We build automation for machine shops, and need an overhead gantry loader with three axes. Many customers still lift chucks, castings and shafts of up to 80 kg into a row of lathes by hand, which is slow and hard on backs. The loader takes parts from a conveyor and serves the whole row.

The machines stand close to a strip of free floor 1,200 mm deep. All supports must stand on that strip; the side toward the machines stays open for operators and chip bins. The air carries coolant mist and fine swarf. No axis may fall or run on when power fails, and a fitter must be able to change any motor safely. Control cabinet and fence are supplied separately.

Our works cuts, folds, welds, machines, grinds and paints metal. Foundries, forges, moulders, extruders and makers of motion parts deliver to us regularly.

| Need | Target or limit |
|---|---|
| Volume | 40 a year |
| Payload with gripper | 100 kg |
| Travel along, across, vertical | 4,000, 800, 1,000 mm |
| Speed of each axis | 500 mm/s |
| Reach beyond the strip | at least 600 mm |
| Tool face above floor | from 950 mm or lower to 1,650 mm or higher |
| Tool interface | ISO 9409-1-100-6-M8 |
| Repeatability, approached from one side | 0.1 mm |
| Drop at full reach when 100 kg is picked up | at most 1 mm |
| Guide life along the row | 12,000 km (ten years) |
| Space swept, length × depth × height | 6.6 × 3.6 × 4.1 m |
| Mass | at most 2,800 kg |
| Floor unevenness | 15 mm |
| Supply | 400 V three-phase, 6 kW of drives |
| Cost to build, without cabinet | 45,000 EUR |

# The design

**Reaching out from one strip of floor**

The machines' side must stay open, so a bridge running on two rows of posts is out. I put one beam over the strip. A carriage runs along it (X), a ram slides across the carriage (Y), and an arm slides up and down on the ram's nose (Z). The price is an overhanging load, and it sizes nearly everything.

At full reach the arm hangs 1,470 mm in front of the beam's centre. I allow 133 kg for the arm, so with payload 233 kg × 9.81 = 2.3 kN hangs there, which gives 3.4 kN·m. Ram, saddle and lift drive, estimated at 223 kg, bring the moment to about 4.7 kN·m. With a 390 kg carriage, 846 kg moves, or 8.3 kN.

A telescopic ram or arm would save space, but adds a guide and a drive. The brief has room for plain ones, so ram and arm each move whole.

**Columns and beam**

Two columns 4,480 mm apart would span the travel. The beam is a welded box 270 mm square with I = 1.34 × 10⁸ mm⁴. Simply supported, it would sag FL³/48EI = 0.55 mm under 8.3 kN. A third column halves the span to 2,240 mm and cuts that to 0.07 mm. I take three.

An aluminium beam of the same section would sag three times as far, and steel flats are cheap at forty a year. The mass limit stops me from simply thickening them: doubling the beam's flats adds about 560 kg to an estimated 2,450 kg. The floor is 15 mm thick because the M12 bolts from the columns thread into it. Webs and top are 10 mm. A 6 mm partition closes off a lower cell, through which the cables cross.

Each column is a 270 mm square shaft of 6.35 mm plate on a tapered foot. Picking up 100 kg puts 1.4 kN·m on the column below. It turns by ML/EI = 1.4 kN·m × 1.7 m / (210 GPa × 7.8 × 10⁻⁵ m⁴) = 0.00015 rad, or 0.2 mm at the tool.

The moving load acts 4.7/8.3 = 0.57 m in front of the beam's centre. A base plate 1,030 mm deep and centred would have its front levelling bolts at 480 mm, behind that line. I shift the plate forward so that they stand at 615 mm. Four M20 studs then hold each column down. Their 40 mm holes let a column shift 10 mm each way into line.

**Guides that carry a moment**

Rails on the beam's top would catch swarf and stand close together. I put one size 30 rail on the front face and one on the rear, 326 mm apart at mid-rail. Four blocks run on each. If all share evenly, a front block carries 4.7/0.326/4 + 8.3/8 = 4.6 kN.

The ram has a rail on each side, in blocks 552 mm apart. Arm and payload load each front block with 2.3 × 1.75/0.552/2 = 3.6 kN; with the ram's own weight it comes to about 5.4 kN. Against the standard block's 38.7 kN, rated for 50 km, 5.4 kN gives (38.7/5.4)³ × 50 = 18,000 km. These rails are loaded sideways, so each lies against a milled shoulder on the side it is pushed to.

Eight equal L brackets join the blocks to the 30 mm slide plate, four for X and four for Y. That is 320 a year, enough to pay for a pattern, so they are sand-cast in steel with ribs and draft and milled on foot and back. Two milled aprons stiffen the plate and carry the other four X blocks where the ram's load comes in.

The ram is a box of 170 × 240 mm in 7.94 mm plate. Its 1,198 mm overhang bends 0.1 mm under 2.3 kN. The arm is 130 mm square, with two rails and the rack on its back.

**Drives**

A 40 mm ball screw of 20 mm lead would have to turn at 1,500 rpm, but whips near 300 rpm over 5 m. A rack has no such limit. I use module 3 helical racks and 24-tooth pinions, 240 mm a turn. Through 20:1 reducers, 500 mm/s asks 2,500 rpm of motors that run to 3,000.

- **X:** 9.5 N·m × 20 × 0.9 / 38.2 mm = 4.5 kN. At 2,500 rpm the motor's 2 kW leaves 7.6 N·m, or 3.6 kN. Accelerating 846 kg at 2 m/s² takes 1.7 kN, and the 3.9 kg rotor, through the gearing, about 1.3 kN more. The reducer puts out 4.5 kN × 38.2 mm = 172 N·m against 260 rated, and 344 at peak against 420.
- **Y:** it moves only 456 kg, but takes the same motor, drive plate and pinion, which saves drawings and spares.
- **Z:** a 6.4 N·m motor gives 3.0 kN against 2.3 kN of weight. Its peak of 229 N·m comes close to the reducer's 240, and without losses would be 256, so the drive's current must be limited before the axis first runs.

Every motor has a spring brake. On Z it holds 13 × 20 / 0.0382 = 6.8 kN, and a key backs the clamp on the motor's shaft. Before that motor comes off, one of two M16 bolts is screwed into a slot in the arm. Slots and bolts are spaced so that one bolt always faces a slot. With the bolt alone, the arm could settle up to 32 mm before the slot's end meets it, and crush a hand. So each loader needs a screw prop, which isn't in the model yet: a 10 kN screw jack with 200 mm of travel and six tubes, which reach any height from 700 to 1,900 mm. X and Y bring the arm over free floor, the gripper comes off, and the prop is screwed up into the flange's recess until it carries the arm's 133 kg, or 1.3 kN. Only then is the motor unbolted.

Hydraulic buffers of 400 J end each stroke. X brings an estimated 300 J if it arrives at full speed with rated thrust still on. A steel sleeve stops the axis solidly after 24 mm, before the buffer bottoms at 25.

Limit switches act 50 mm before the buffers, and on Z 25 mm at the top and 80 mm at the bottom, where the arm's weight works against the motor. Strokes of just 4,000, 800 and 1,000 mm between buffers would lose 100, 100 and 105 mm to them. I make them 4,110, 910 and 1,115 mm, and each axis turns 5 mm short of its switches.

**Making it**

Box plates are laser-cut with their windows, then welded. Beam flats and bar pieces are sawn. Seats for rails and racks are milled only after welding and stress relief, because welding pulls them out of line. The beam's rail seats are also ground from end to end, since each X rail is one length of 5,440 mm. Rails, blocks, racks, reducers, motors, buffers and cable chains are bought.

**Cables, oil and assembly**

Two heavy connectors on the left column's foot take power, signals and air. The cables climb inside the column, cross the beam and run along a tray to the first of three chains. The large chains bend at 200 mm, 18 times the thickest cable. Connectors part the main cables before each chain, so one worn set can be changed alone. A pump oils all sixteen blocks and three felt wheels on the racks. To take off a felt wheel, a fitter undoes two screws and an oil tube.

Columns are set and levelled first, then the beam, its rails and racks. Carriage, ram, saddle and arm follow. Each drive is built on its slotted plate, slid into mesh and set with a jack screw. Chains and cables come last.

**Check against the brief**

- **Volume:** not shown. Only the bracket needs a pattern, but the works' hours for 40 a year must be worked out.
- **Payload and speed:** met by the rated thrusts above, with the load centred under the flange.
- **Travels:** met. Of the 4,110, 910 and 1,115 mm between buffers, the limit switches leave 4,010, 810 and 1,010 mm. Turning 5 mm short of each switch gives 4,000, 800 and 1,000 mm.
- **Reach:** met, 825 mm beyond the base plates before the limit switch acts. The plates take 1,030 mm of the strip's 1,200, so even at its back 655 mm is left, against 600.
- **Tool face:** met, 811 to 1,821 mm between limit switches against 950 to 1,650, with the ISO pattern in the flange.
- **Repeatability:** to be tested. The reducer's 5 arcmin alone is 0.06 mm at the pinion, and tooth play adds to it, so approach from one side is essential.
- **Drop:** to be tested. Column, carriage and ram add up to about 0.4 mm of the 1 mm, without the beam's twist and the floor anchors, which must be calculated first.
- **Guide life:** to be tested. At 5.4 kN a block, above the 4.6 kN found for X, it is 18,000 km on paper, but uneven sharing, starts, stops and coolant mist shorten it. 12,000 km allows 6.2 kN, so the worst X block's load has to be found before rails are ordered.
- **Space:** met, about 5.98 × 3.32 × 3.78 m with buffers pressed in, against 6.6 × 3.6 × 4.1.
- **Mass:** met on an estimate of 2,450 kg; to be weighed.
- **Floor:** met. A column can go about 20 mm down and 8 mm up on its studs, 28 in all against 15.
- **Supply:** met, three 2 kW motors on 400 V.
- **Mist and swarf:** not shown. Blocks have wipers and the X rack a cover, but the Y and Z racks lie open and need covers, and motors and plugs a protection class.
- **Power failure and motor change:** every motor has a brake, on Z 6.8 kN against 2.3. X and Y run level, so nothing falls with their motors off. The prop must carry the arm's 1.3 kN while the lift motor is off, and has yet to be drawn and checked for buckling. Stopping distances are to be tested.
- **Cost:** not costed. Welded plate, one guide size, one bracket and shared X and Y drive parts serve it, but parts and hours must be summed against the 45,000 EUR.

The weak spot still open is the overhung pinion: the middle of its teeth lies 46 mm beyond the reducer's shaft shoulder. Those output bearings must be checked against their maker's limit for side load before any are ordered, with a stronger reducer if they fall short, and need watching in the first machines.

design.py (build123d, millimetres) builds the pieces and their assembly, and ends with product, the parts list, where each made piece names the folder of its shop programs. Its other words: bodies: what moves as one, the first standing still; joins: how the copies of a body hold; joints: a tree, each at 0 in the pose drawn; stops: copies that meet at the end of a range; couples: gears, screws, belts and cables; cables: drawn only; order: each copy with the way it comes from, and how far; show: about six seconds of the product at work; stands: false if it is held, hung or bolted down; mounted: what a wall, door or bench holds; yearly: how many are made in a year; spec: the ratings, loads, sizes and flows of such a product; drives: what moves each axis; tools: tool points with their payload. Part 1 of 5:

FILE: design.py
"""Three-axis cantilever gantry loader: a beam on three columns (X), a sliding ram (Y) and a lifting arm (Z)."""
import math
from typing import NamedTuple

from build123d import *


# Stock plate
T2, T3, T4, T5, T6, T8, T10, T16, T19, T25 = 1.9, 2.66, 3.42, 4.76, 6.35, 7.94, 9.53, 15.88, 19.05, 25.4
T_COVER = 1.52
PLATE = 30  # slide plate, aprons, drive stand and saddle, milled on both faces

# Columns
COLUMN_PITCH, COLUMN_H = 2240, 1700
COLUMN = 270
COLUMN_WALL = T6
SHAFT_L, HEAD_L = 650, 220
COLLAR = 294
BASE_W, BASE_FRONT, BASE_REAR, BASE_Z = 700, -650, 380, 47
BASE_OPENING, BASE_OPENING_Y = (280, 620), -145
FOOT_W, FOOT_FRONT, FOOT_REAR, NECK = 614, -590, 280, 254  # inside its plates; the pyramid reaches out under the load
FOOT_FACET, NECK_FACET = 60, 6  # its corners are cut off by so much
LEVELLER_IN, LEVELLER_L = 35, 110
PAD_D, PAD_H, PAD_SEAT = 75, 24, 16
ANCHORS_AT, ANCHOR_L = ((205, -380), (160, 335)), 105  # two studs just inside the door and two behind the pyramid
ANCHOR_HOLE, HEAD_BOLT_HOLE = 40, 20  # under wide washers: a column shifts 10 each way on its studs, and the beam 4 on the columns
DOOR, DOOR_UP, DOOR_LAP = (280, 366), 240, 22
HEAD_COVER, HEAD_COVER_Z = (180, 150), 1596
HEAD_PLATE, HEAD_BOLT_X, HEAD_BOLT_Y = (560, 290), (185, 250), 100
GUSSET_W, GUSSET_FOOT, GUSSET_TOP = 116, 4, 72
DATA_PLATE, DATA_PLATE_Z = (226, 234), 1310
INLET, INLET_CUTOUT, INLET_HOLES, INLET_X, INLET_UP = (140, 45, 28), (112, 35), (130, 32), 80, 220  # size 24 B housings
CABLE_HOLE = 50
EARTH_X, EARTH_UP = (-130, 0), 110  # earth screws inside the foot

# Beam, welded from flats
BEAM, BEAM_L, BEAM_X, BEAM_R = 270, 5460, 50, 2
LOWER_H = 110
WEB_T, FLOOR_T, PARTITION_T, TOP_T = 10, 15, 6, 10
BULKHEADS, BULKHEAD_PITCH = 7, 890
DUCT_Z = 1766  # over the left column, the cables cross from the beam to the tray at this height
TRAY_Y, TRAY_W, TRAY_H = 470, 260, 150
TRAY_JOINTS = (-2650, -350, 1565, 3220)
TRAY_ARM, TRAY_ARM_L, TRAY_ARM_TAPER, TRAY_ARM_TIP = (60, 45), 730, 250, 18
TRAY_ARM_X = (-2590, -990, -350, 1565, 2625)
RACK_COVER_L, RACK_COVER_TOP, RACK_COVER_FOOT, RACK_COVER_H, RACK_COVER_Y = 2490, 35, 28, 47, 35
GUARD_Y = -65  # the strip that keeps fingers from the X pinion

# Size 30 profile guides. X and Y rails carry their load sideways, up to 5.4 kN a block, so each lies against a shoulder on the side that it is pushed to
RAIL_W, RAIL_H, RAIL_WAIST, RAIL_PITCH, RAIL_FLOOR = 28, 26, 20.5, 80, 14
SEAT_W, SEAT_T, SEAT_SHOULDER = 46, 15, 3
RELIEF = (3, 0.5)  # groove at the foot of a shoulder
BLOCK_L, BLOCK_STEEL, BLOCK_GAP, BLOCK_PLAY = 97.4, 70, 6, 0.15
BLOCK_H, BLOCK_W, BLOCK_HOLES = 42, 90, (52, 72)
NARROW_H, NARROW_W, NARROW_HOLES = 45, 60, (40, 40)
LONG_L, LONG_STEEL, LONG_HOLES = 120.4, 93, (60, 40)  # long narrow blocks
BLOCK_PORT_UP = 33.5  # oil port in a block's end
STRIP = (24, 0.3)
GUIDE_DROP = 100  # from the slide plate to the rails' middle
X_RAIL_L, Y_RAIL_L, Z_RAIL_L = 5440, 1680, 1800  # each in one length, which runs on 30 or more past its blocks when a buffer is met
X_RAIL_X, X_SEAT_LENGTHS = 40, 2  # the router takes the beam's seats half by half, and they are then ground from end to end
BRACKET_W, BRACKET_H, BRACKET_FOOT = 120, 180, 96
BRACKET_SOLE, BRACKET_ROOT, BRACKET_TIP, BRACKET_RIB, BRACKET_DRAFT = 24, 26, 19, 12, 1
BRACKET_BOLT_X, BRACKET_BOLT_Y, BRACKET_SEAT = 26, (50, 78), 18
GROOVE_PLAY = 0.2  # in its bracket's groove, a block lies with its ground side against the flank nearer the foot, and the other flank stands clear
GROOVE_W, GROOVE_DROP = BLOCK_W + GROOVE_PLAY, GUIDE_DROP + GROOVE_PLAY / 2

# Racks and pinions: module 3, helical, 240 mm a turn
MODULE, TOOTH_PITCH, PRESSURE_ANGLE, BACKLASH = 3, 10, 20, 0.3
PINION_TEETH, FELT_TEETH, FACE_W = 24, 18, 30
HUB_D, PINION_L = 55, 54
RACK, RACK_HOLE_PITCH, RACK_HOLE_BACK, RACK_FLOOR = 29, 125, 17, 20
X_RACK_L, X_RACKS, X_RACK_X, SHORT_RACK_L = 1000, 5, 250, 1375
RACK_SEAT_W, X_RACK_SEAT_W, RACK_PIN_IN = 25, 30, 35  # each rack lies against a shoulder, and is pinned near both ends
# A rack comes with its dowel holes at 7.7. Once it is set (the X joints by a gauge rack) and screwed down, rack and seat are drilled and reamed together at assembly
FELT_OFFSETS = (280, -150, 140)  # along the rack from each pinion
FELT_WINDOW, FELT_NOTCH = 70, 36  # the X felt wheel is drawn up through a window, and the others sideways out of a notch
HANGER_W, HOLDER_W, HOLDER_HEAD, HOLDER_LEG, HOLDER_SCREW_IN = 110, 76, 12, 24, 9  # the T that carries a felt wheel
FELT_JOURNAL, FELT_STUD = 12, 8

# Drives, measured along the pinion's axis from the rack's seat
RATIO = 20
PLATE_UP, DRIVE_PLATE_T = 35, 16
OUTPUT_D, OUTPUT_SHOULDER, SHOULDER_UP = 32, 40, 61
KEY, KEY_DEPTH = (50, 10, 8), 5  # DIN 6885 A
SHRINK = 0.02  # bore M6 on a shaft k6: a pinion goes on at 170 C, under its tempering heat, and its key backs the grip
MOTOR_KEY, MOTOR_KEY_DEPTH, MOTOR_KEY_AT = (32, 6, 6), 3.5, -28  # DIN 6885 A: the Z brake holds the arm even if the clamp comes loose
WASHER_D, WASHER_T, WASHER_CHAMFER = 42, 7, 1
PINION_WINDOW, MESH_TRAVEL, SLOT_TRAVEL = 92, 10, 6  # the drive slides this far into mesh
JACK_BLOCK, JACK_HOLES, JACK_L, JACK_ASIDE = (60, 20, 20), 38, 40, (72, 0, 0)
MOTOR_FLANGE_T, MOTOR_SHAFT_L = 12, 50
CLAMP_SCREW_AT, CLAMP_SLIT, CLAMP_ACCESS = (15.5, 4, -16), 1.5, 9  # in the reducer's input hub


class Drive(NamedTuple):
    frame: float  # square of motor and reducer
    pilot: float  # reducer's spigot
    circle: float  # reducer's bolt circle
    plate: tuple  # drive plate, along and across the rack
    slots: tuple
    reach: float  # from the output to the motor's flange
    motor_pilot: float
    motor_circle: float
    shaft: float
    body: float  # motor's length without its encoder cap
    cap: float
    hand: int  # the side to which the motor's sockets are turned


LARGE = Drive(130, 110, 145, (176, 150), (154, 100), 195, 110, 145, 22, 225, 45, -1)
SMALL = Drive(100, 80, 110, (108, 160), (72, 128), 200, 95, 115, 22, 175, 30, 1)
STRAIGHT_REACH = 140  # Y reducer

# Carriage
CARRIAGE_X = -2045
SLIDE_HALF, SLIDE_FRONT, SLIDE_REAR = 525, -335, 345
TAIL_X, TAIL_Y = (175, 250), 590
SLIDE_WINDOWS = (((0, -20), (160, 240)), ((-440, -95), (100, 130)), ((350, 130), (190, 70)))
LEAD_HOLE = (-292, 248)
X_BLOCK_X, Y_BLOCK_Y = 435, (-272, 280)
APRON_L, APRON_H = 670, 85  # ribs under the slide plate, before and behind the beam
APRON_LUG, APRON_BLOCK_X, APRON_BOLT_X = (350, 135), 120, (50, 115, 320)  # two more blocks on each take the ram's load where it comes in
APRON_HOLE_DROP, SWITCH_POCKET = 35, (28, 20)  # in the rear apron, for the X motor's cables and the X switches' nuts
X_PINION = (425, -10)
Y_PINION_Y, Y_PITCH_Z = -120, 2226
STAND_REAR, STAND_TOP, STAND_SCREW_Y, STAND_DOWEL_Y = 150, 110, (-178, -100, 5), (-140, -20)
TAB, TAB_Y, TAB_HOLE_PITCH = (20, 90, 70), -115, 56
STRIKER = (50, 60, 42)
SWITCH_BOX, SWITCH_BOX_WALL, SWITCH_BOX_L, SWITCH_BOX_OUT = 80, 5, 160, 55
Y_SWITCH_Y = 125
SWITCH_PITCH, SWITCH_DROP, SWITCH_L, SWITCH_GAP = 120, 62, 70, 2
FLAG = (110, 16, 12)
FLAG_LEAD, Z_FLAG_LEADS = 50, (25, 80)  # a switch meets its flag so far before the buffer; rated thrust stops X in 44, Y in 35, and Z in 15 rising and 76 falling
ARCH_RIGHT, ARCH_LEFT, ARCH_SEAM = 195, -245, -110
ARCH_KNEE, ARCH_FOOT, ARCH_BEND = 75, 52, 10
ARCH_TOP_Y, ARCH_KNEE_Y = (140, 315), (85, 250)
ARCH_FRONT_LEG, ARCH_REAR_LEG, ARCH_LEFT_LEG = (-45, 190), (372, 575), (-45, 175)
ARCH_HIP, ARCH_SHOULDER, ARCH_NOTCH = 290, (502, 535), (232, 567)  # heights above the slide plate
ARCH_WINDOW = ((202, 395), (330, 378))
ARCH_CABLE_SLOT, ARCH_SLOT_Y = (128, 36), 190
ARCH_RIB, LEFT_RIB_Y, LEFT_RIB_FOOT, LEFT_RIB_END, RIGHT_RIB_Z = 38, 152, 110, 100, (20, 370)
DRIVER_X, DRIVER_POST, DRIVER_POST_Y, DRIVER_GUARD_L = 445, 40, (318, 572), 235
DRIVER_FOOT = (110, 50)
PUMP, PUMP_AT = (130, 100, 90), (-440, 200)
JUNCTION, JUNCTION_AT = (150, 54, 22), (-420, 50)
DISTRIBUTOR, OUTLET_PITCH, OUTLET_H = (20, 116, 30), 18, 22
DISTRIBUTORS_AT, Z_DISTRIBUTOR_Y = ((-440, -312, 90), (340, 260, 90), (-268, 280, 0)), -515  # x, y and turn of those for the front X rail, the rear one and Y
BANJO_UP, BANJO_REACH, BANJO_THREAD = 12, 18, 6
SHELF, SHELF_AT, SHELF_LAP, SHELF_SCREW_X = (580, 250), (-160, 430), 40, (-210, 0, 240)  # carries the cables behind the slide plate
CLAMP, CLAMP_PITCH = (36, 30, 27), 20  # twin clamps, DIN 3015-3 size 1
X_CLAMPS_X, X_CLAMPS_Y, Y_CLAMP_AT, LEAD_CLAMPS_X = 280, (-200, 30), (-320, 120), (-170, -235)
DECK_EARTH_X, DECK_EARTH_Y = (-400, -430), 305

# Ram, welded from four plates
RAM_W, RAM_H, RAM_L, RAM_Z = 170, 240, 1990, 2215
RAM_WALL = T8
NOSE_Y, NOSE_T, NOSE_SCREWS = -435, 19, (110, 190)
Y_RAIL_Y, Y_RACK_Y = 486, 470
RAM_WINDOW, RAM_WINDOW_AT = (80, 84), (-335, 2256)
RAM_INLET_Y, RAM_OUTLET_Y, RAM_HOLE_X = 690, -235, 32
RAM_COVER_LAP, RAM_COVER_PITCH, RAM_EARTH_AT = 2, 160, (-15, 600)

# Saddle, and the arm, welded from four plates
SADDLE_HALF, SADDLE_Z = 81, (1915, 2540)
SADDLE_EAR, SADDLE_CORNER = (170, 2335, 2470), 2
Z_BLOCK_Z, Z_RAIL_X, Z_PINION_Z = (1980, 2487), 48, 2392
RISER_T, Z_RACK_UP = 25, 35
RISER_PLAY, RISER_DOWELS = 0.05, 52  # between a block and the lip of its riser, and between a riser's dowel and its diamond pin
CHEEK_DEPTH, CHEEK_NOTCH, TONGUE_Z, Z_STRIKER = 85, (40, 96), (2195, 2260), (36, 40)
Z_SWITCH_Y, Z_SWITCH_Z = -590, (2080, 2190)
LOCK_Y, LOCK_L = -635, 60  # two bolts, one of which always faces a slot in the arm; screwed home, it backs the loose screw prop, not modelled here, that carries the arm while the Z motor is off
LOCK_SLOT, LOCK_SLOTS, LOCK_PITCH = (48, 17.5), 21, 60
ARM, ARM_Y, ARM_Z, ARM_L = 130, -615, 1879, 1809
ARM_WALL, ARM_FOOT_T = T8, 15
ARM_SEAT_W, Z_RAIL_Z, Z_RACK_Z = 126, 2788, 2892
WELD_BEVEL = 4  # rail seat and rack bar are welded flush: the arm has no land for a fillet, and the blocks pass close by the bar
FLANGE_T, FLANGE_RECESS, FLANGE_CIRCLE, FLANGE_BORE = 18, (63, 6), 100, 40  # ISO 9409-1-100-6-M8
FLANGE_SCREWS, FLANGE_DOWELS = 94, 96
HOUSING_W, HOUSING_Z, HOUSING_LAP, HOUSING_SLOT = 180, (3360, 3700), 105, (62, 205)
HOUSING_DEPTHS = (34, 100, 215)
ARM_INLET, ARM_INLET_D = (-620, 3412), 32
PORT_PLATE, PORT_WINDOW, PORT_PITCH, TOOL_PORT_Z = 92, 64, 44, 1940  # the tool's socket and coupling come out on this plate
PORT_L, PORT_GRIP = 12, 10  # their threads, and how far cable and hose go into them
POST_W, POST_FOOT, POST_FOOT_Z, POST_SLOT, POST_SLOT_Z = 90, (95, 80), 2245, (32, 64), 2645

# Stops and strokes
STOP_SECTION, LONG_STOP_L, SHORT_STOP_L, BUFFER_UP = (40, 38), 170, 90, 20
BUFFER_D, BUFFER_PITCH, BUFFER_L, BUFFER_STROKE, BUFFER_HEAD = 25, 1.5, 140, 25, (20, 10)  # hydraulic, 400 J; X brings 192 J, and 300 J with rated thrust on
NEAR_REACH, FAR_REACH = 45, 100  # a buffer stands so far out of its block
BUFFER_POST, OVERTRAVEL = 32, 24  # a hexagon sleeve locks each buffer, and is the solid stop after so much of its stroke
X_STOP_Y, X_STRIKER_X, Y_STRIKER_Y, Z_STOP_Y = -105, -235, 195, -580
X_RANGE, Y_STROKE, Z_STROKE = (-100, 4010), 910, 1115  # between the buffers: travels of 4000, 800 and 1000 turn 5 short of the limit switches


class Chain(NamedTuple):
    outside: tuple  # width, height
    inside: tuple
    radius: float  # of the inner face
    pitch: float
    holes: tuple  # of its ends

    @property
    def middle(self):
        return self.radius + self.outside[1] / 2


BIG_CHAIN, SMALL_CHAIN = Chain((165, 60), (125, 44), 200, 91, (24, 80)), Chain((100, 50), (75, 35), 160, 67, (24, 50))
END_LINK, END_LAP, END_FLOOR, END_PLAY = 50, 25, 6, 0.1
COMB_L, COMB_T = 18, 3  # each end of a chain has a comb, to which the cables are tied
X_CHAIN_Y, X_CHAIN_BEND, X_CHAIN_FIXED = 457, 255, 50
X_CHAIN_END = -1820  # runs up to the arch, so that the chain lasts the whole stroke
Y_CHAIN_BEND, Y_CHAIN_FIXED, Y_CHAIN_END = 940, 235, 760
Z_CHAIN_X, Z_CHAIN_Y, Z_CHAIN_BEND, Z_CHAIN_FIXED, Z_CHAIN_END = -2202, -565, 3550, 2860, 3410
CABLE_BEND, CABLE_PITCH = 3.4, 12  # bend radius in diameters, and distance between cables
POWER_D, ENCODER_D, LEAD_D, EARTH_D = 11, 8, 4.5, 5.5
TRUNK_D, TOOL_D, AIR_D, OIL_MAIN_D, OIL_D = 9, 7, 8, 6, 4
CONNECTOR_L, CONNECTOR_H, WIDE_LANES, NARROW_LANES = 110, 52, 10, 4  # the cables part before each chain, so that each chain's set is changed by itself
TRAY_CONNECTOR_X, ARCH_CONNECTOR_Z, POST_CONNECTOR_Z = -130, 2360, 2515
SLOT_R, LINING, LIP = 8, 1.5, 4  # cable openings and their rubber grommets
LUG_T, LUG_TUBE, LUG_END = 1.7, 5.5, 18  # ring terminal 6 mm2, M6

# Sizes that follow from these
BASE_TOP = BASE_Z + T25
HEAD_Z = COLUMN_H - T19 - HEAD_L
SHAFT_Z = HEAD_Z - T10 - SHAFT_L
PYRAMID_H = SHAFT_Z - T10 - BASE_TOP
UPPER_H, BEAM_TOP, BEAM_INSIDE = BEAM - LOWER_H, COLUMN_H + BEAM, BEAM - 2 * WEB_T
SLIDE_Z = BEAM_TOP + SEAT_T + PLATE_UP
SLIDE_TOP = SLIDE_Z + PLATE
PINION_R, FELT_R = (teeth * TOOTH_PITCH / math.tau for teeth in (PINION_TEETH, FELT_TEETH))
HELIX = math.acos(MODULE * math.pi / TOOTH_PITCH)
REDUCER_UP = PLATE_UP + PLATE + DRIVE_PLATE_T
RAM_TOP, RAM_BOTTOM, RAM_Y = RAM_Z + RAM_H / 2, RAM_Z - RAM_H / 2, NOSE_Y + NOSE_T + RAM_L / 2
Z_SEAT_Y = ARM_Y + ARM / 2 + SEAT_T
Z_PITCH_X = CARRIAGE_X - (RACK_HOLE_BACK + RACK_SEAT_W / 2 - MODULE) / 2
FELT_REACH = SADDLE_HALF + Z_PITCH_X - CARRIAGE_X - FELT_R  # from a felt wheel's axis to the mouth of its notch
BIG_LOOP, SMALL_LOOP = (chain.radius + chain.outside[1] for chain in (BIG_CHAIN, SMALL_CHAIN))
X_CHAIN_Z, Y_CHAIN_Z = COLUMN_H + T3 + END_FLOOR + BIG_LOOP, RAM_TOP + END_FLOOR + BIG_LOOP
ARCH_H = Y_CHAIN_Z + BIG_CHAIN.radius - SLIDE_TOP
DRIVER_Z = X_CHAIN_Z + BIG_LOOP
HOUSING_Y = Z_CHAIN_Y - SMALL_LOOP - T6

# Metric threads: pitch, clearance hole, socket head's diameter, its key, and counterbore
THREAD = {4: (0.7, 4.5, 7, 3, 8), 5: (0.8, 5.5, 8.5, 4, 10), 6: (1, 6.6, 10, 5, 11), 8: (1.25, 9, 13, 6, 15), 10: (1.5, 11, 16, 8, 18), 12: (1.75, 13.5, 18, 10, 20),
          16: (2, 17.5, 24, 14, 26), 20: (2.5, 22, 30, 17, 33), 24: (3, 26, 36, 19, 40)}
HEXAGON = {6: (10, 5.2), 8: (13, 6.8), 12: (18, 6), 16: (24, 14.8), 20: (30, 18), 24: (36, 21.5)}  # nuts: across flats, height
BUTTON = {4: (7.6, 2.2, 2.5), 5: (9.5, 2.75, 3), 6: (10.5, 3.3, 4)}  # button heads: diameter, height, key
PLAIN_WASHER = {6: (6.4, 12, 1.6), 10: (10.5, 20, 2), 12: (13, 35, 5), 20: (22, 72, 6)}  # bore, outside, thickness: ISO 7089, for M12 DIN 6340, for M20 ISO 7094
DOWEL_D, DOWEL_L = 8, 40
# DIN 6321 C, 8 g6: beside a round dowel, the diamond pin only clocks its piece, and lets the holes' distance differ by 0.06 either way
DIAMOND_D, DIAMOND_L, DIAMOND_LAND, DIAMOND_FLANK = DOWEL_D - 0.01, 16, 1.6, 30
DIAMOND_SHANK, DIAMOND_TIP = (6, 9), (6, 15)  # diameter and length; length and angle
TIGHT_DOWEL, SLIDING_DOWEL = -0.02, 0.02  # reamers, under and over a pin's size
DIAMOND_N6, DIAMOND_SEAT = DIAMOND_SHANK[0] + 0.01, DIAMOND_SHANK[0] + TIGHT_DOWEL  # the ground shank, and the hole that it is pressed into
LEAD_IN = 0.5
EDGE_BREAK, EDGE_BREAK_MOST = 0.2, 0.5  # each blank's edges are broken by hand, or in the tumbler, before it is folded, welded or coated
PLATE_CHAMFER = 1  # on the milled plates, wide enough to clean up a plasma-cut edge
LOW, HIGH = (Align.CENTER, Align.CENTER, Align.MIN), (Align.CENTER, Align.CENTER, Align.MAX)
X, Y, Z = Vector(1, 0, 0), Vector(0, 1, 0), Vector(0, 0, 1)


# ---------------------------------------------------------------- Places

def frame(origin, x=X, z=Z):
    return Plane(origin, x_dir=x, z_dir=z).location


def grid(dx, dy, z=0):
    return [Pos(i * dx / 2, j * dy / 2, z) for i in (-1, 1) for j in (-1, 1)]


def row(count, pitch, y=0, z=0):
    return [Pos((k - (count - 1) / 2) * pitch, y, z) for k in range(count)]


def on(places, pattern):
    """The pattern, repeated at each of the places."""
    return [place * spot for place in places for spot in pattern]


def under(screws, piece, gap=0):
    """Where these screws enter a piece, gap below their heads, in the piece's own coordinates."""
    return [piece.inverse() * screw * Pos(0, 0, -gap) for screw in screws]


def slope(origin, x, rise):
    """A face of the pyramid: x along its foot, y up its slope."""
    return frame(origin, x, x.cross(Vector(rise).normalized()))


def pyramid_ring(half, front, rear, facet, z):
    """The pyramid's inside corners at one height, from the left of its front round its right side to the left of its rear."""
    return [Vector(x, y, z) for x, y in ((facet - half, front), (half - facet, front), (half, front + facet), (half, rear - facet), (half - facet, rear), (facet - half, rear))]


def both_hands(face):
    """A plate on the pyramid's right, and the same plate turned over on its left."""
    origin, x, z = (Vector(-v.X, v.Y, v.Z) for v in ((face * Pos(0, 0, T8)).position, face.x_axis.direction, face.z_axis.direction))
    return [face, frame(origin, x, -z)]


def walls(middle, width, height, thickness):
    """The plates of a welded box along x, on its +z, -y, -z and +y side; each has its z outward."""
    return [[middle * Rot(90 * k, 0, 0) * Pos(0, 0, (height, width)[k % 2] / 2 - thickness)] for k in range(4)]


def rail_holes(length, z):
    return row(int((length - 2 * RAIL_W) // RAIL_PITCH) + 1, RAIL_PITCH, z=z)


def rack_holes(length, z):
    return row(length // RACK_HOLE_PITCH, RACK_HOLE_PITCH, -RACK_HOLE_BACK, z)


def rack_pins(length, z):
    return row(2, length - 2 * RACK_PIN_IN, -RACK_HOLE_BACK, z)


def square_bolts(circle, z):
    return grid(circle / math.sqrt(2), circle / math.sqrt(2), z)


FLIP, HALF_DOWEL = Rot(180, 0, 0), Pos(0, 0, -DOWEL_L / 2)
at = {}  # every copy's place, by the piece's name

# Columns
COLUMNS = [Pos(k * COLUMN_PITCH, 0, 0) for k in (-1, 0, 1)]
FOOT_RING = pyramid_ring(FOOT_W / 2, FOOT_FRONT, FOOT_REAR, FOOT_FACET, BASE_TOP)
NECK_RING = pyramid_ring(NECK / 2, -NECK / 2, NECK / 2, NECK_FACET, BASE_TOP + PYRAMID_H)
FRONT, FRONT_CORNER, SIDE, REAR_CORNER, REAR = range(5)
FACES = [slope((a + b) / 2, (b - a).normalized(), top - a) for a, b, top in zip(FOOT_RING, FOOT_RING[1:], NECK_RING)]  # the plates meet at their inner edges, and the welds fill the corners
FRONT_FACE, REAR_FACE = (FACES[k] * Pos(0, 0, T8) for k in (FRONT, REAR))
SHAFT_WALLS, HEAD_WALLS = (on(COLUMNS, [Rot(0, 0, 90 * k) * frame((0, COLUMN_WALL - COLUMN / 2, z), X, -Y) for k in range(4)]) for z in (SHAFT_Z, HEAD_Z))
LEVELLERS = [Pos(side * (BASE_W / 2 - LEVELLER_IN), y, 0) for side in (-1, 1) for y in (BASE_FRONT + LEVELLER_IN, BASE_REAR - LEVELLER_IN)]
ANCHORS = [Pos(side * x, y, 0) for x, y in ANCHORS_AT for side in (-1, 1)]
HEAD_BOLTS = [spot for x in HEAD_BOLT_X for spot in grid(2 * x, 2 * HEAD_BOLT_Y)]
GUSSETS = [Rot(0, 0, turn) * Pos(COLUMN / 2, 0, HEAD_Z) for turn in (0, 180)]
DOOR_HOLES = grid(DOOR[0] - 1.5 * DOOR_LAP, DOOR[1] - 1.5 * DOOR_LAP, T2)
HEAD_COVER_HOLES = grid(HEAD_COVER[0] - DOOR_LAP, HEAD_COVER[1] - DOOR_LAP, T2)
RIVET_HOLES = grid(DATA_PLATE[0] - 20, DATA_PLATE[1] - 20, T_COVER)
at["Levelling pad"] = on(COLUMNS, LEVELLERS)
at["Levelling bolt"] = on(at["Levelling pad"], [Pos(0, 0, PAD_SEAT + LEVELLER_L)])
at["Levelling nut"] = on(at["Levelling pad"], [Pos(0, 0, BASE_TOP)])
at["Anchor stud"] = on(COLUMNS, on(ANCHORS, [Pos(0, 0, ANCHOR_L)]))
at["Anchor seat washer"] = on(COLUMNS, on(ANCHORS, [Pos(0, 0, BASE_Z - PLAIN_WASHER[20][2])]))
at["Anchor seat nut"] = on(at["Anchor seat washer"], [Pos(0, 0, -HEXAGON[20][1])])
at["Anchor washer"] = on(COLUMNS, on(ANCHORS, [Pos(0, 0, BASE_TOP)]))
at["Anchor nut"] = on(at["Anchor washer"], [Pos(0, 0, PLAIN_WASHER[20][2])])
at["Base plate"] = on(COLUMNS, [Pos(0, 0, BASE_Z)])
at["Pyramid front"] = on(COLUMNS, [FACES[FRONT]])
at["Pyramid inlet face"], at["Pyramid rear"] = on(COLUMNS[:1], [FACES[REAR]]), on(COLUMNS[1:], [FACES[REAR]])
at["Pyramid side"], at["Pyramid front corner"], at["Pyramid rear corner"] = (on(COLUMNS, both_hands(FACES[k])) for k in (SIDE, FRONT_CORNER, REAR_CORNER))
at["Collar plate"] = on(COLUMNS, [Pos(0, 0, SHAFT_Z - T10), Pos(0, 0, HEAD_Z - T10)])
at["Data plate wall"], at["Shaft wall"] = SHAFT_WALLS[:1], SHAFT_WALLS[1:]
at["Head front"], at["Head wall"] = HEAD_WALLS[::4], [wall for k, wall in enumerate(HEAD_WALLS) if k % 4]
at["Gusset rib"] = on(on(COLUMNS, GUSSETS), [frame((0, y, 0), X, -Y) for y in (GUSSET_W / 2, T8 - GUSSET_W / 2)])
at["Gusset strap"] = on(on(COLUMNS, GUSSETS), [slope((GUSSET_FOOT, 0, 0), Y, (GUSSET_TOP - GUSSET_FOOT, 0, HEAD_L))])
at["Head plate"] = on(COLUMNS, [Pos(0, 0, COLUMN_H - T19)])
at["Head washer"] = on(at["Head plate"], on(HEAD_BOLTS, [FLIP]))
at["Head bolt"] = on(at["Head washer"], [Pos(0, 0, PLAIN_WASHER[12][2])])
at["Foot door"] = on(COLUMNS, [FRONT_FACE * Pos(0, DOOR_UP, 0)])
at["Door screw"] = on(at["Foot door"], DOOR_HOLES)
at["Head cover"] = on(COLUMNS, [frame((0, -COLUMN / 2, HEAD_COVER_Z), X, -Y)])
at["Head cover screw"] = on(at["Head cover"], HEAD_COVER_HOLES)
at["Data plate"] = [COLUMNS[0] * frame((0, -COLUMN / 2, DATA_PLATE_Z), X, -Y)]
at["Data plate rivet"] = on(at["Data plate"], RIVET_HOLES)
at["Power inlet"], at["Signal inlet"] = ([COLUMNS[0] * REAR_FACE * Pos(x, INLET_UP, 0)] for x in (-INLET_X, INLET_X))
at["Inlet screw"] = on(at["Power inlet"] + at["Signal inlet"], grid(*INLET_HOLES, 4))

# Guides. A side's origin lies where the member's side meets the slide plate; -y points outward and z into the plate.
X_SIDES = [frame((0, -BEAM / 2, SLIDE_Z)), frame((0, BEAM / 2, SLIDE_Z), -X)]
Y_SIDES = [frame((CARRIAGE_X + RAM_W / 2, 0, SLIDE_TOP), -Y, -Z), frame((CARRIAGE_X - RAM_W / 2, 0, SLIDE_TOP), Y, -Z)]
X_STATIONS = [Pos(CARRIAGE_X + x, 0, 0) * side for side in X_SIDES for x in (-X_BLOCK_X, X_BLOCK_X)]
Y_STATIONS = [Pos(0, y, 0) * side for side in Y_SIDES for y in Y_BLOCK_Y]
SEAT, GROOVE = (Pos(0, 0, -drop) * Rot(90, 0, 0) for drop in (GUIDE_DROP, GROOVE_DROP))
ON_SEAT = Pos(0, 0, SEAT_T)
BRACKET_BLOCK_HOLES = on([SEAT], grid(*BLOCK_HOLES, BRACKET_SEAT))
BRACKET_FOOT_HOLES = [Pos(x, -y, -BRACKET_SEAT) * FLIP for x in (-BRACKET_BOLT_X, BRACKET_BOLT_X) for y in BRACKET_BOLT_Y]
BRACKET_DOWEL = Pos(0, -sum(BRACKET_BOLT_Y) / 2, 0)
X_SEATS = [Pos(X_RAIL_X, 0, 0) * side * SEAT * Rot(0, 0, turn) for side, turn in zip(X_SIDES, (0, 180))]  # the front rail is pushed down, the rear one pulled up
at["X rail seat"] = on(X_SEATS, row(X_SEAT_LENGTHS, X_RAIL_L / X_SEAT_LENGTHS))
at["X rail"] = on(X_SEATS, [ON_SEAT])
at["X rail screw"] = on(at["X rail"], rail_holes(X_RAIL_L, RAIL_FLOOR))
at["Rail cover strip"] = on(X_SEATS, [Pos(0, 0, SEAT_T + RAIL_H)])
at["Y rail seat"] = [Pos(0, Y_RAIL_Y, 0) * side * SEAT for side in Y_SIDES]
at["Y rail"] = on(at["Y rail seat"], [ON_SEAT])
at["Y rail screw"] = on(at["Y rail"], rail_holes(Y_RAIL_L, RAIL_FLOOR))
at["Guide block"] = [station * SEAT * ON_SEAT * Rot(0, 0, turn) for station, turn in zip(X_STATIONS + Y_STATIONS, (0, 180, 180, 0, 0, 0, 180, 180))]  # oil ports inward on X, forward on Y
at["Guide bracket"] = on(X_STATIONS + Y_STATIONS, [Pos(0, -SEAT_T - BLOCK_H, 0)])
at["Block screw"] = on(at["Guide bracket"], BRACKET_BLOCK_HOLES)
at["Bracket bolt"] = on(at["Guide bracket"], BRACKET_FOOT_HOLES)
FIXED_BRACKETS = at["Guide bracket"][:2] + at["Guide bracket"][4:6]  # one row of each axis has a dowel; the other finds its place within the bolts' clearance
at["Bracket dowel"] = on(FIXED_BRACKETS, [BRACKET_DOWEL * HALF_DOWEL])
X_MIDDLES = on([Pos(CARRIAGE_X, 0, 0)], X_SIDES)
APRONS = on(X_MIDDLES, [frame((0, SEAT_SHOULDER - SEAT_T - NARROW_H, 0), X, -Y)])
APRON_BOLTS = [frame((side * x, 0, PLATE / 2), X, Y) for side in (-1, 1) for x in APRON_BOLT_X]
at["Front apron"], at["Rear apron"] = APRONS[:1], APRONS[1:]
at["Apron bolt"] = on(APRONS, on(APRON_BOLTS, [Pos(0, 0, PLATE - 13)]))
at["Long block"] = on(X_MIDDLES, [SEAT * ON_SEAT * Rot(0, 0, turn) * Pos(APRON_BLOCK_X, 0, 0) for turn in (0, 180)])
at["Apron screw"] = on(at["Long block"], grid(*LONG_HOLES, NARROW_H - SEAT_SHOULDER + PLATE - 10))
ARM_BACK = frame((CARRIAGE_X, Z_SEAT_Y, 0), Z, Y)
at["Z rail seat"] = [ARM_BACK * Pos(Z_RAIL_Z, 0, -SEAT_T)]
at["Z rail"] = [ARM_BACK * Pos(Z_RAIL_Z, x, 0) for x in (-Z_RAIL_X, Z_RAIL_X)]
at["Z rail screw"] = on(at["Z rail"], rail_holes(Z_RAIL_L, RAIL_FLOOR))
at["Narrow block"] = [ARM_BACK * Pos(z, x, 0) for x in (-Z_RAIL_X, Z_RAIL_X) for z in Z_BLOCK_Z]
at["Block riser"] = [block * Pos(0, 0, NARROW_H + RISER_T) * FLIP * Rot(0, 0, turn) for block, turn in zip(at["Narrow block"], (180, 180, 0, 0))]  # lips outward
RISER_DOWEL, RISER_DIAMOND = row(2, RISER_DOWELS)
at["Riser dowel"] = on(at["Block riser"], [RISER_DOWEL * HALF_DOWEL])
at["Riser diamond pin"] = on(at["Block riser"], [RISER_DIAMOND * FLIP])
at["Riser screw"] = on(at["Narrow block"], grid(*NARROW_HOLES, NARROW_H + RISER_T + PLATE - 9))

# Drives. A drive's origin lies on the pinion's axis, level with the rack's seat; x runs along the rack and y away from it.
X_DRIVE = frame((CARRIAGE_X + X_PINION[0], X_PINION[1], BEAM_TOP + SEAT_T), -X, Z)
Y_DRIVE = frame((CARRIAGE_X - RAM_W / 2 - SEAT_T, Y_PINION_Y, Y_PITCH_Z + PINION_R), -Y, -X)
Z_DRIVE = frame((Z_PITCH_X - PINION_R, Z_SEAT_Y + Z_RACK_UP, Z_PINION_Z), -Z, Y)
DRIVES, DRIVE_SIZES = [X_DRIVE, Y_DRIVE, Z_DRIVE], [LARGE, LARGE, SMALL]
X_RACK_RUN = X_DRIVE * Pos(CARRIAGE_X + X_PINION[0] - X_RACK_X, -PINION_R, 0)
at["X rack"] = on([X_RACK_RUN], row(X_RACKS, X_RACK_L))
at["Short rack"] = [Y_DRIVE * Pos(Y_PINION_Y - Y_RACK_Y, -PINION_R, 0), Z_DRIVE * Pos(Z_PINION_Z - Z_RACK_Z, -PINION_R, 0)]
at["X rack screw"] = on(at["X rack"], rack_holes(X_RACK_L, RACK_FLOOR))
at["Y rack screw"], at["Z rack screw"] = (on([rack], rack_holes(SHORT_RACK_L, RACK_FLOOR)) for rack in at["Short rack"])
at["X rack dowel"] = on(at["X rack"], rack_pins(X_RACK_L, RACK - DOWEL_L))
at["Y rack dowel"], at["Z rack dowel"] = (on([rack], rack_pins(SHORT_RACK_L, RACK - DOWEL_L)) for rack in at["Short rack"])
at["X rack seat"] = on([X_RACK_RUN], row(X_RACKS, X_RACK_L, z=-SEAT_T))
at["Y rack seat"] = [at["Short rack"][0] * Pos(0, 0, -SEAT_T)]
at["Z rack bar"] = [at["Short rack"][1] * Pos(0, 0, SEAT_SHOULDER - Z_RACK_UP)]
DRIVE_PLATES = on(DRIVES, [Pos(0, 0, PLATE_UP + PLATE)])
at["Large drive plate"], at["Small drive plate"] = DRIVE_PLATES[:2], DRIVE_PLATES[2:]
at["Drive plate washer"] = [plate * spot for plate, size in zip(DRIVE_PLATES, DRIVE_SIZES) for spot in grid(*size.slots, DRIVE_PLATE_T)]
at["Drive plate screw"] = on(at["Drive plate washer"], [Pos(0, 0, PLAIN_WASHER[10][2])])
at["Reducer screw"] = [plate * spot * FLIP for plate, size in zip(DRIVE_PLATES, DRIVE_SIZES) for spot in square_bolts(size.circle, 9)]
at["Jack block"] = [plate * Pos(x, size.plate[1] / 2 + MESH_TRAVEL + JACK_BLOCK[1] / 2, 0) for plate, size, x in zip(DRIVE_PLATES, DRIVE_SIZES, JACK_ASIDE)]
at["Jack block screw"] = on(at["Jack block"], row(2, JACK_HOLES, z=JACK_BLOCK[2] - 7))
JACK_MOUTH = frame((0, JACK_BLOCK[1] / 2, JACK_BLOCK[2] / 2), X, Y)
at["Jack nut"] = on(at["Jack block"], [JACK_MOUTH])
at["Jack screw"] = on(at["Jack nut"], [Pos(0, 0, JACK_L - MESH_TRAVEL - JACK_BLOCK[1])])
REDUCERS = on(DRIVES, [Pos(0, 0, REDUCER_UP)])
REDUCERS[2] *= Rot(0, 0, 90)
for k, axis in enumerate("XYZ"):
    at[f"{axis} reducer"] = [REDUCERS[k]]
    at[f"{axis} reducer output"] = [DRIVES[k] * Pos(0, 0, REDUCER_UP)]


def motor_seat(size, straight):
    return Pos(0, 0, STRAIGHT_REACH) if straight else frame((0, size.reach, size.frame / 2), Z * size.hand, Y)


MOTORS = [reducer * motor_seat(size, axis == "Y") for axis, reducer, size in zip("XYZ", REDUCERS, DRIVE_SIZES)]
for k, axis in enumerate("XYZ"):
    at[f"{axis} reducer input"] = [MOTORS[k]]
CLAMP_SEAT = frame(CLAMP_SCREW_AT, X, Y)
at["Clamp screw"] = on(MOTORS, [CLAMP_SEAT])
at["Servo motor"] = at["Servo rotor"] = MOTORS[:2]
at["Brake motor"] = at["Brake motor rotor"] = MOTORS[2:]
MOTOR_KEY_SEAT = frame((MOTOR_KEY_DEPTH - SMALL.shaft / 2, 0, MOTOR_KEY_AT), Z, -X)
at["Motor key"] = on(MOTORS[2:], [MOTOR_KEY_SEAT])
at["Motor screw"] = [motor * spot for motor, size in zip(MOTORS, DRIVE_SIZES) for spot in square_bolts(size.motor_circle, MOTOR_FLANGE_T)]


def motor_sockets(size):
    """The mouths of a motor's angled power and encoder sockets."""
    return [frame((size.frame / 2 + out, size.hand * side, z), X, Y * size.hand) for out, side, z in ((18, 18, size.body - 22), (4, 14, size.body + size.cap / 2))]


at["Power plug"], at["Encoder plug"] = ([motor * motor_sockets(size)[k] for motor, size in zip(MOTORS, DRIVE_SIZES)] for k in (0, 1))
at["Pinion"] = DRIVES
at["Pinion spacer"] = on(DRIVES, [Pos(0, 0, PINION_L)])
at["Pinion key"] = on(DRIVES, [frame((0, OUTPUT_D / 2 - KEY_DEPTH, PINION_L / 2), Z, Y)])
at["Pinion washer"] = on(DRIVES, [FLIP])
at["Pinion screw"] = on(at["Pinion washer"], [Pos(0, 0, WASHER_T)])
at["Felt wheel"] = at["Felt wheel shaft"] = [drive * Pos(offset, FELT_R - PINION_R, 0) for drive, offset in zip(DRIVES, FELT_OFFSETS)]
at["Felt wheel hanger"] = on(at["Felt wheel"][:1], [frame((-T16 / 2, 0, PLATE_UP + PLATE), Y, X)])
at["Felt wheel holder"] = on(at["Felt wheel"][1:], [Pos(0, FELT_REACH, PLATE_UP)])
HOLDER_TOP = frame((0, HOLDER_HEAD, T16 / 2), X, Y)
HOLDER_TOPS = on(at["Felt wheel hanger"] + at["Felt wheel holder"], [HOLDER_TOP])
at["Felt holder screw"] = [top * screw for top, width in zip(HOLDER_TOPS, (HANGER_W, HOLDER_W, HOLDER_W)) for screw in row(2, width - 2 * HOLDER_SCREW_IN)]
at["Felt wheel banjo"] = [top * Rot(0, 0, turn) for top, turn in zip(HOLDER_TOPS, (160, -150, -90))]
BLOCK_PORT, LONG_PORT = (frame((length / 2, 0, BLOCK_PORT_UP), Z, X) for length in (BLOCK_L, LONG_L))
X_PORTS = sorted(on(at["Guide block"][:4], [BLOCK_PORT]) + on(at["Long block"], [LONG_PORT]), key=lambda port: (port.position.Y > 0, port.position.X))
at["Block banjo"] = [frame(port.position, way, port.z_axis.direction)
                     for ports, way in ((X_PORTS, Z), (on(at["Guide block"][4:], [BLOCK_PORT]), -Z), (on(at["Narrow block"], [BLOCK_PORT]), Y)) for port in ports]

# Beam and tray
END_CAP_HOLES = grid(BEAM - WEB_T, BEAM - 60, T5)
TRAY_ARM_Y = (TRAY_ARM_L - BEAM) / 2
at["Beam floor"], at["Beam partition"], at["Beam top"] = ([Pos(BEAM_X, 0, COLUMN_H + z)] for z in (0, LOWER_H - PARTITION_T, BEAM - TOP_T))
WEBS = ("Lower front web", "Lower rear web", "Upper front web", "Upper rear web")
for k, name in enumerate(WEBS):
    at[name] = [Pos(BEAM_X, (k % 2 - 0.5) * (BEAM - WEB_T), COLUMN_H + k // 2 * LOWER_H)]
at["Bulkhead"] = on(at["Beam partition"], on(row(BULKHEADS, BULKHEAD_PITCH), [frame((-T8 / 2, 0, PARTITION_T), Y, X)]))
at["End cap"] = [frame((BEAM_X + side * BEAM_L / 2, 0, COLUMN_H + BEAM / 2), Y * side, X * side) for side in (-1, 1)]
at["End cap screw"] = on(at["End cap"], END_CAP_HOLES)
at["Rack cover"], at["Pinion guard"] = (on([Pos(X_RACK_X, y + RACK_COVER_FOOT, BEAM_TOP)], on(row(2, RACK_COVER_L + 2), [Rot(0, 0, -90)])) for y in (RACK_COVER_Y + RACK_COVER_TOP, GUARD_Y))
RACK_COVER_HOLES = [Pos(10, spot.position.X, T_COVER) for spot in row(6, 470)]
at["Rack cover screw"] = on(at["Rack cover"] + at["Pinion guard"], RACK_COVER_HOLES)
at["Tray arm"] = [frame((x, TRAY_ARM_Y, COLUMN_H), -X, -Z) for x in TRAY_ARM_X]
TRAY_ARM_BOLTS = [Pos(0, y - TRAY_ARM_Y, T4) for y in (-HEAD_BOLT_Y, HEAD_BOLT_Y)]
TRAY_SCREWS = on([Pos(0, TRAY_Y - 8 - TRAY_ARM_Y, -T3) * FLIP], grid(26, 206))
at["Tray arm bolt"] = on(at["Tray arm"], TRAY_ARM_BOLTS)
at["Tray screw"] = on(at["Tray arm"], TRAY_SCREWS)
TRAYS = ("Left tray", "Middle tray", "Right tray")
for name, start, end in zip(TRAYS, TRAY_JOINTS, TRAY_JOINTS[1:]):
    at[name] = [frame(((start + end) / 2, TRAY_Y, COLUMN_H), Y)]

# Carriage
SLIDE = Pos(CARRIAGE_X, 0, SLIDE_Z)
DECK = Pos(CARRIAGE_X, 0, SLIDE_TOP)
at["Slide plate"] = [SLIDE]
at["Drive stand"] = [Y_DRIVE * Pos(0, 0, PLATE_UP)]
STAND_X = -RAM_W / 2 - SEAT_T - PLATE_UP - PLATE / 2
STAND_PINS = STAND_DOWEL, STAND_DIAMOND = [DECK * frame((STAND_X, y, 0), Y) for y in STAND_DOWEL_Y]
at["Stand bolt"] = [SLIDE * Pos(STAND_X, y, 0) * FLIP for y in STAND_SCREW_Y]
at["Stand dowel"], at["Stand diamond pin"] = [STAND_DOWEL * HALF_DOWEL], [STAND_DIAMOND]
at["Striker tab"] = [DECK * frame((SLIDE_HALF, TAB_Y, -TAB[2] / 2), Y, X)]
at["Tab screw"] = on(at["Striker tab"], row(2, TAB_HOLE_PITCH, (TAB[2] - PLATE) / 2, TAB[0] - 11))
at["Striker block"] = [SLIDE * Pos(X_STRIKER_X, X_STOP_Y, 0) * FLIP, DECK * Pos(0, Y_STRIKER_Y, 0) * Rot(0, 0, 90)]
STRIKER_HOLES = [Pos(0, y, STRIKER[2] - 11) for y in (-16, 16)]
at["Striker screw"] = on(at["Striker block"], STRIKER_HOLES)
SWITCH_SIDES = [X_MIDDLES[1], Pos(0, Y_SWITCH_Y, 0) * Y_SIDES[1]]
at["Switch box"] = on(SWITCH_SIDES[1:], [Pos(0, -SWITCH_BOX_OUT - SWITCH_BOX / 2, -SWITCH_BOX / 2)])
SWITCH_BOX_SCREWS = on(row(2, 60, z=SWITCH_BOX / 2 - SWITCH_BOX_WALL), [FLIP])
SWITCH_HOLES = on(row(2, SWITCH_PITCH, SWITCH_BOX / 2, SWITCH_BOX / 2 - SWITCH_DROP), [Rot(-90, 0, 0)])
at["Switch box screw"] = on(at["Switch box"], SWITCH_BOX_SCREWS)
ARM_LEFT, ARM_RIGHT = frame((CARRIAGE_X - ARM / 2, 0, 0), Z, -X), frame((CARRIAGE_X + ARM / 2, 0, 0), Z, X)
HOLDER_FACE, HOLDER_Z = frame((CARRIAGE_X - SADDLE_HALF - T19, 0, 0), Z, -X), sum(Z_SWITCH_Z) / 2
Z_SWITCHES = [frame((CARRIAGE_X - ARM / 2 - FLAG[2] - SWITCH_GAP, Z_SWITCH_Y, z), Z, X) for z in Z_SWITCH_Z]
SWITCH_LINES = on(SWITCH_SIDES, on(row(2, SWITCH_PITCH, z=-SWITCH_DROP), [Rot(-90, 0, 0)]))
at["Limit switch"] = on(SWITCH_LINES, [Pos(0, 0, -FLAG[2] - SWITCH_GAP)]) + Z_SWITCHES
at["Switch nut"] = [*on(SWITCH_LINES[:2], [FLIP * Pos(0, 0, SEAT_T + NARROW_H - SEAT_SHOULDER + PLATE - SWITCH_POCKET[1])]), *on(at["Switch box"], SWITCH_HOLES),
                    *[Pos(0, Z_SWITCH_Y, z) * HOLDER_FACE for z in Z_SWITCH_Z]]
FLAG_OUT = SWITCH_PITCH / 2 + FLAG[0] / 2 - FLAG_LEAD
at["Switch flag"] = [side * Pos(x, 0, -SWITCH_DROP) * Rot(90, 0, 0)
                     for side, stroke in zip(SWITCH_SIDES, ((-X_RANGE[1], -X_RANGE[0]), (0, Y_STROKE))) for x in (stroke[0] - FLAG_OUT, stroke[1] + FLAG_OUT)]
at["Switch flag"] += [Pos(0, Z_SWITCH_Y, z) * ARM_LEFT for z in (Z_SWITCH_Z[0] - FLAG[0] / 2 + Z_FLAG_LEADS[0], Z_SWITCH_Z[1] + Z_STROKE + FLAG[0] / 2 - Z_FLAG_LEADS[1])]
FLAG_HOLES = row(2, FLAG[0] - 30, z=FLAG[2])
at["Flag screw"] = on(at["Switch flag"], FLAG_HOLES)
at["Right arch half"] = [DECK * frame((ARCH_RIGHT + ARCH_FOOT, 0, 0), -X)]
at["Left arch half"] = [DECK * Pos(ARCH_LEFT - ARCH_FOOT, 0, 0)]
LEFT_RIB_RISE = Vector(0, ARCH_KNEE_Y[1] - ARCH_LEFT_LEG[1], ARCH_H - ARCH_KNEE)  # it leans with the leg's rear edge
at["Left arch rib"] = [DECK * slope((0, LEFT_RIB_Y, 0), X, LEFT_RIB_RISE) * Pos(0, 0, -T6)]
at["Right arch rib"] = [DECK * frame((ARCH_RIGHT - T6, ARCH_REAR_LEG[0] + T6, 0), X, -Y)]
ARCH_BOLT_IN = 15
RIGHT_ARCH_HOLES = [Pos(ARCH_BOLT_IN, -y, T6) for y in (ARCH_FRONT_LEG[0] + 30, ARCH_FRONT_LEG[1] - 30, ARCH_REAR_LEG[0] + 30, ARCH_REAR_LEG[1] - 30)]
LEFT_ARCH_HOLES = [Pos(ARCH_BOLT_IN, y, T6) for y in (ARCH_LEFT_LEG[0] + 30, ARCH_LEFT_LEG[1] - 30)]
at["Arch screw"] = on(at["Right arch half"], RIGHT_ARCH_HOLES) + on(at["Left arch half"], LEFT_ARCH_HOLES)
at["Driver foot"] = [DECK * Pos(DRIVER_X, DRIVER_POST_Y[0], 0)]

at["Driver post"] = on(at["Driver foot"], [Pos(0, 0, T8)])
at["Driver plate"] = [Pos(CARRIAGE_X + DRIVER_X, X_CHAIN_Y, DRIVER_Z)]
at["Driver guard"] = [Pos(CARRIAGE_X + DRIVER_X, DRIVER_POST_Y[1], DRIVER_Z - DRIVER_GUARD_L)]
DRIVER_HOLES = row(2, DRIVER_FOOT[0] - 26, z=T8)
at["Driver screw"] = on(at["Driver foot"], DRIVER_HOLES)
at["Oil pump"], at["Junction box"] = ([DECK * Pos(*spot)] for spot in (PUMP_AT, JUNCTION_AT))
at["Oil distributor"] = [*[DECK * Pos(x, y) * Rot(0, 0, turn) for x, y, turn in DISTRIBUTORS_AT], Pos(0, Z_DISTRIBUTOR_Y, HOLDER_Z) * HOLDER_FACE * Rot(0, 0, -90)]
PUMP_HOLES, JUNCTION_HOLES = grid(PUMP[0] - 16, PUMP[1] - 24, 5), row(2, JUNCTION[0] - 16, z=JUNCTION[2])
DISTRIBUTOR_HOLES = [Pos(0, side * (DISTRIBUTOR[1] / 2 - 7), DISTRIBUTOR[2]) for side in (-1, 1)]
at["Pump screw"], at["Junction box screw"], at["Distributor screw"] = on(at["Oil pump"], PUMP_HOLES), on(at["Junction box"], JUNCTION_HOLES), on(at["Oil distributor"], DISTRIBUTOR_HOLES)
at["Cable shelf"] = [SLIDE * Pos(*SHELF_AT, -T3)]
SHELF_HOLES = [Pos(x, (SHELF_LAP - SHELF[1]) / 2) * FLIP for x in SHELF_SCREW_X]
at["Shelf screw"] = on(at["Cable shelf"], SHELF_HOLES)
at["Motor cable clamp"] = [DECK * Pos(X_CLAMPS_X, y) for y in X_CLAMPS_Y] + [DECK * Pos(*Y_CLAMP_AT) * Rot(0, 0, 180)]
at["Lead clamp"] = [SLIDE * frame((x, LEAD_HOLE[1], 0), Y, -Z) for x in LEAD_CLAMPS_X]
at["Cable clamp screw"] = on(at["Motor cable clamp"] + at["Lead clamp"], [Pos(0, 0, CLAMP[2])])

# Ram, saddle and arm
RAM = frame((CARRIAGE_X, RAM_Y, RAM_Z), Y)
SADDLE = frame((CARRIAGE_X, NOSE_Y, RAM_Z), X, -Y)
ARM_BOX = frame((CARRIAGE_X, ARM_Y, ARM_Z + ARM_L / 2), Z, Y)
NOSE_BOLTS = [Pos(side * NOSE_SCREWS[0] / 2, k * NOSE_SCREWS[1] / 2) for side in (-1, 1) for k in (-1, 0, 1)]
NOSE_DOWELS = [Pos(0, -NOSE_SCREWS[1] / 4)]  # the saddle is set plumb about it
at["Saddle"] = [SADDLE]
at["Ram top"], at["Ram right side"], at["Ram floor"], at["Ram left side"] = walls(RAM, RAM_W, RAM_H, RAM_WALL)
ARM_REAR, at["Arm left side"], ARM_FRONT, at["Arm right side"] = walls(ARM_BOX, ARM, ARM, ARM_WALL)
at["Arm face"] = ARM_REAR + ARM_FRONT
at["Nose plate"] = [SADDLE * Pos(0, 0, -NOSE_T)]
at["Nose bolt"] = on([SADDLE * Pos(0, 0, PLATE - 13)], NOSE_BOLTS)
at["Nose dowel"] = on([SADDLE * Pos(0, 0, -16)], NOSE_DOWELS)
at["Ram window cover"] = [frame((CARRIAGE_X + RAM_W / 2, *RAM_WINDOW_AT), Y, X)]
RAM_WINDOW_HOLES = grid(RAM_WINDOW[0] - 18, RAM_WINDOW[1] - 18, T2)
at["Window screw"] = on(at["Ram window cover"], RAM_WINDOW_HOLES)
at["Ram end cover"] = [frame((CARRIAGE_X, RAM_Y + RAM_L / 2, RAM_Z), X, Y)]
RAM_COVER_HOLES = grid(RAM_W - RAM_WALL, RAM_COVER_PITCH, T2)
at["Ram cover screw"] = on(at["Ram end cover"], RAM_COVER_HOLES)
at["Saddle cheek"] = [frame((CARRIAGE_X + SADDLE_HALF, NOSE_Y, RAM_Z), Y, X)]
at["Z striker"] = [Pos(CARRIAGE_X + ARM / 2 + BUFFER_UP + 1, Z_STOP_Y, TONGUE_Z[0])]
at["Switch holder"] = [frame((CARRIAGE_X - SADDLE_HALF, NOSE_Y, HOLDER_Z), -Y, -X)]
at["Lock nut"] = on([Pos(0, LOCK_Y, HOLDER_Z) * HOLDER_FACE], row(2, 1.5 * LOCK_PITCH))
at["Lock bolt"] = on(at["Lock nut"], [Pos(0, 0, LOCK_L - T19)])
CHEEK_HOLES = [Pos(-PLATE / 2, z - RAM_Z, T19) for z in (1980, 2160, 2260, 2420)]
HOLDER_HOLES = [Pos(PLATE / 2, z, T19) for z in (-55, 0, 55)]
at["Cheek screw"], at["Holder screw"] = on(at["Saddle cheek"], CHEEK_HOLES), on(at["Switch holder"], HOLDER_HOLES)
POST_Y = Z_CHAIN_Y + SMALL_LOOP + END_FLOOR
at["Chain post"] = [frame((Z_CHAIN_X, POST_Y + T10, POST_FOOT_Z), X, -Y)]
at["Post screw"] = on([frame((CARRIAGE_X - RAM_W / 2 - T10, POST_Y + POST_FOOT[0] - 25, POST_FOOT_Z + POST_FOOT[1] / 2), Y, -X)], grid(22, 50))
at["Arm foot"] = [frame((CARRIAGE_X, ARM_Y, ARM_Z), X, -Z)]
at["Tool flange"] = on(at["Arm foot"], [Pos(0, 0, ARM_FOOT_T)])
FLANGE_PINS = on([Rot(0, 0, 90)], row(2, FLANGE_DOWELS))
at["Flange screw"] = on(at["Tool flange"], grid(FLANGE_SCREWS, FLANGE_SCREWS, FLANGE_T - 11))
at["Flange dowel"] = on(at["Tool flange"], on(FLANGE_PINS, [Pos(0, 0, 12 - DOWEL_L)]))
at["Arm cap"] = [Pos(CARRIAGE_X, ARM_Y, ARM_Z + ARM_L)]
at["Chain housing"] = [frame((CARRIAGE_X - ARM / 2 - HOUSING_W / 2, HOUSING_Y, HOUSING_Z[0]), -X, Y)]
at["Housing screw"] = on([Pos(0, *ARM_INLET) * ARM_LEFT], grid(64, 76, T6))
at["Port plate"] = [Pos(0, ARM_Y, TOOL_PORT_Z) * ARM_LEFT]
PORT_PLATE_HOLES, TOOL_PORTS = grid(PORT_PLATE - 14, PORT_PLATE - 14, T6), on([Rot(0, 0, 90)], row(2, PORT_PITCH, z=T6))
at["Port plate screw"] = on(at["Port plate"], PORT_PLATE_HOLES)
at["Tool socket"], at["Air coupling"] = (on(at["Port plate"], [port]) for port in TOOL_PORTS)
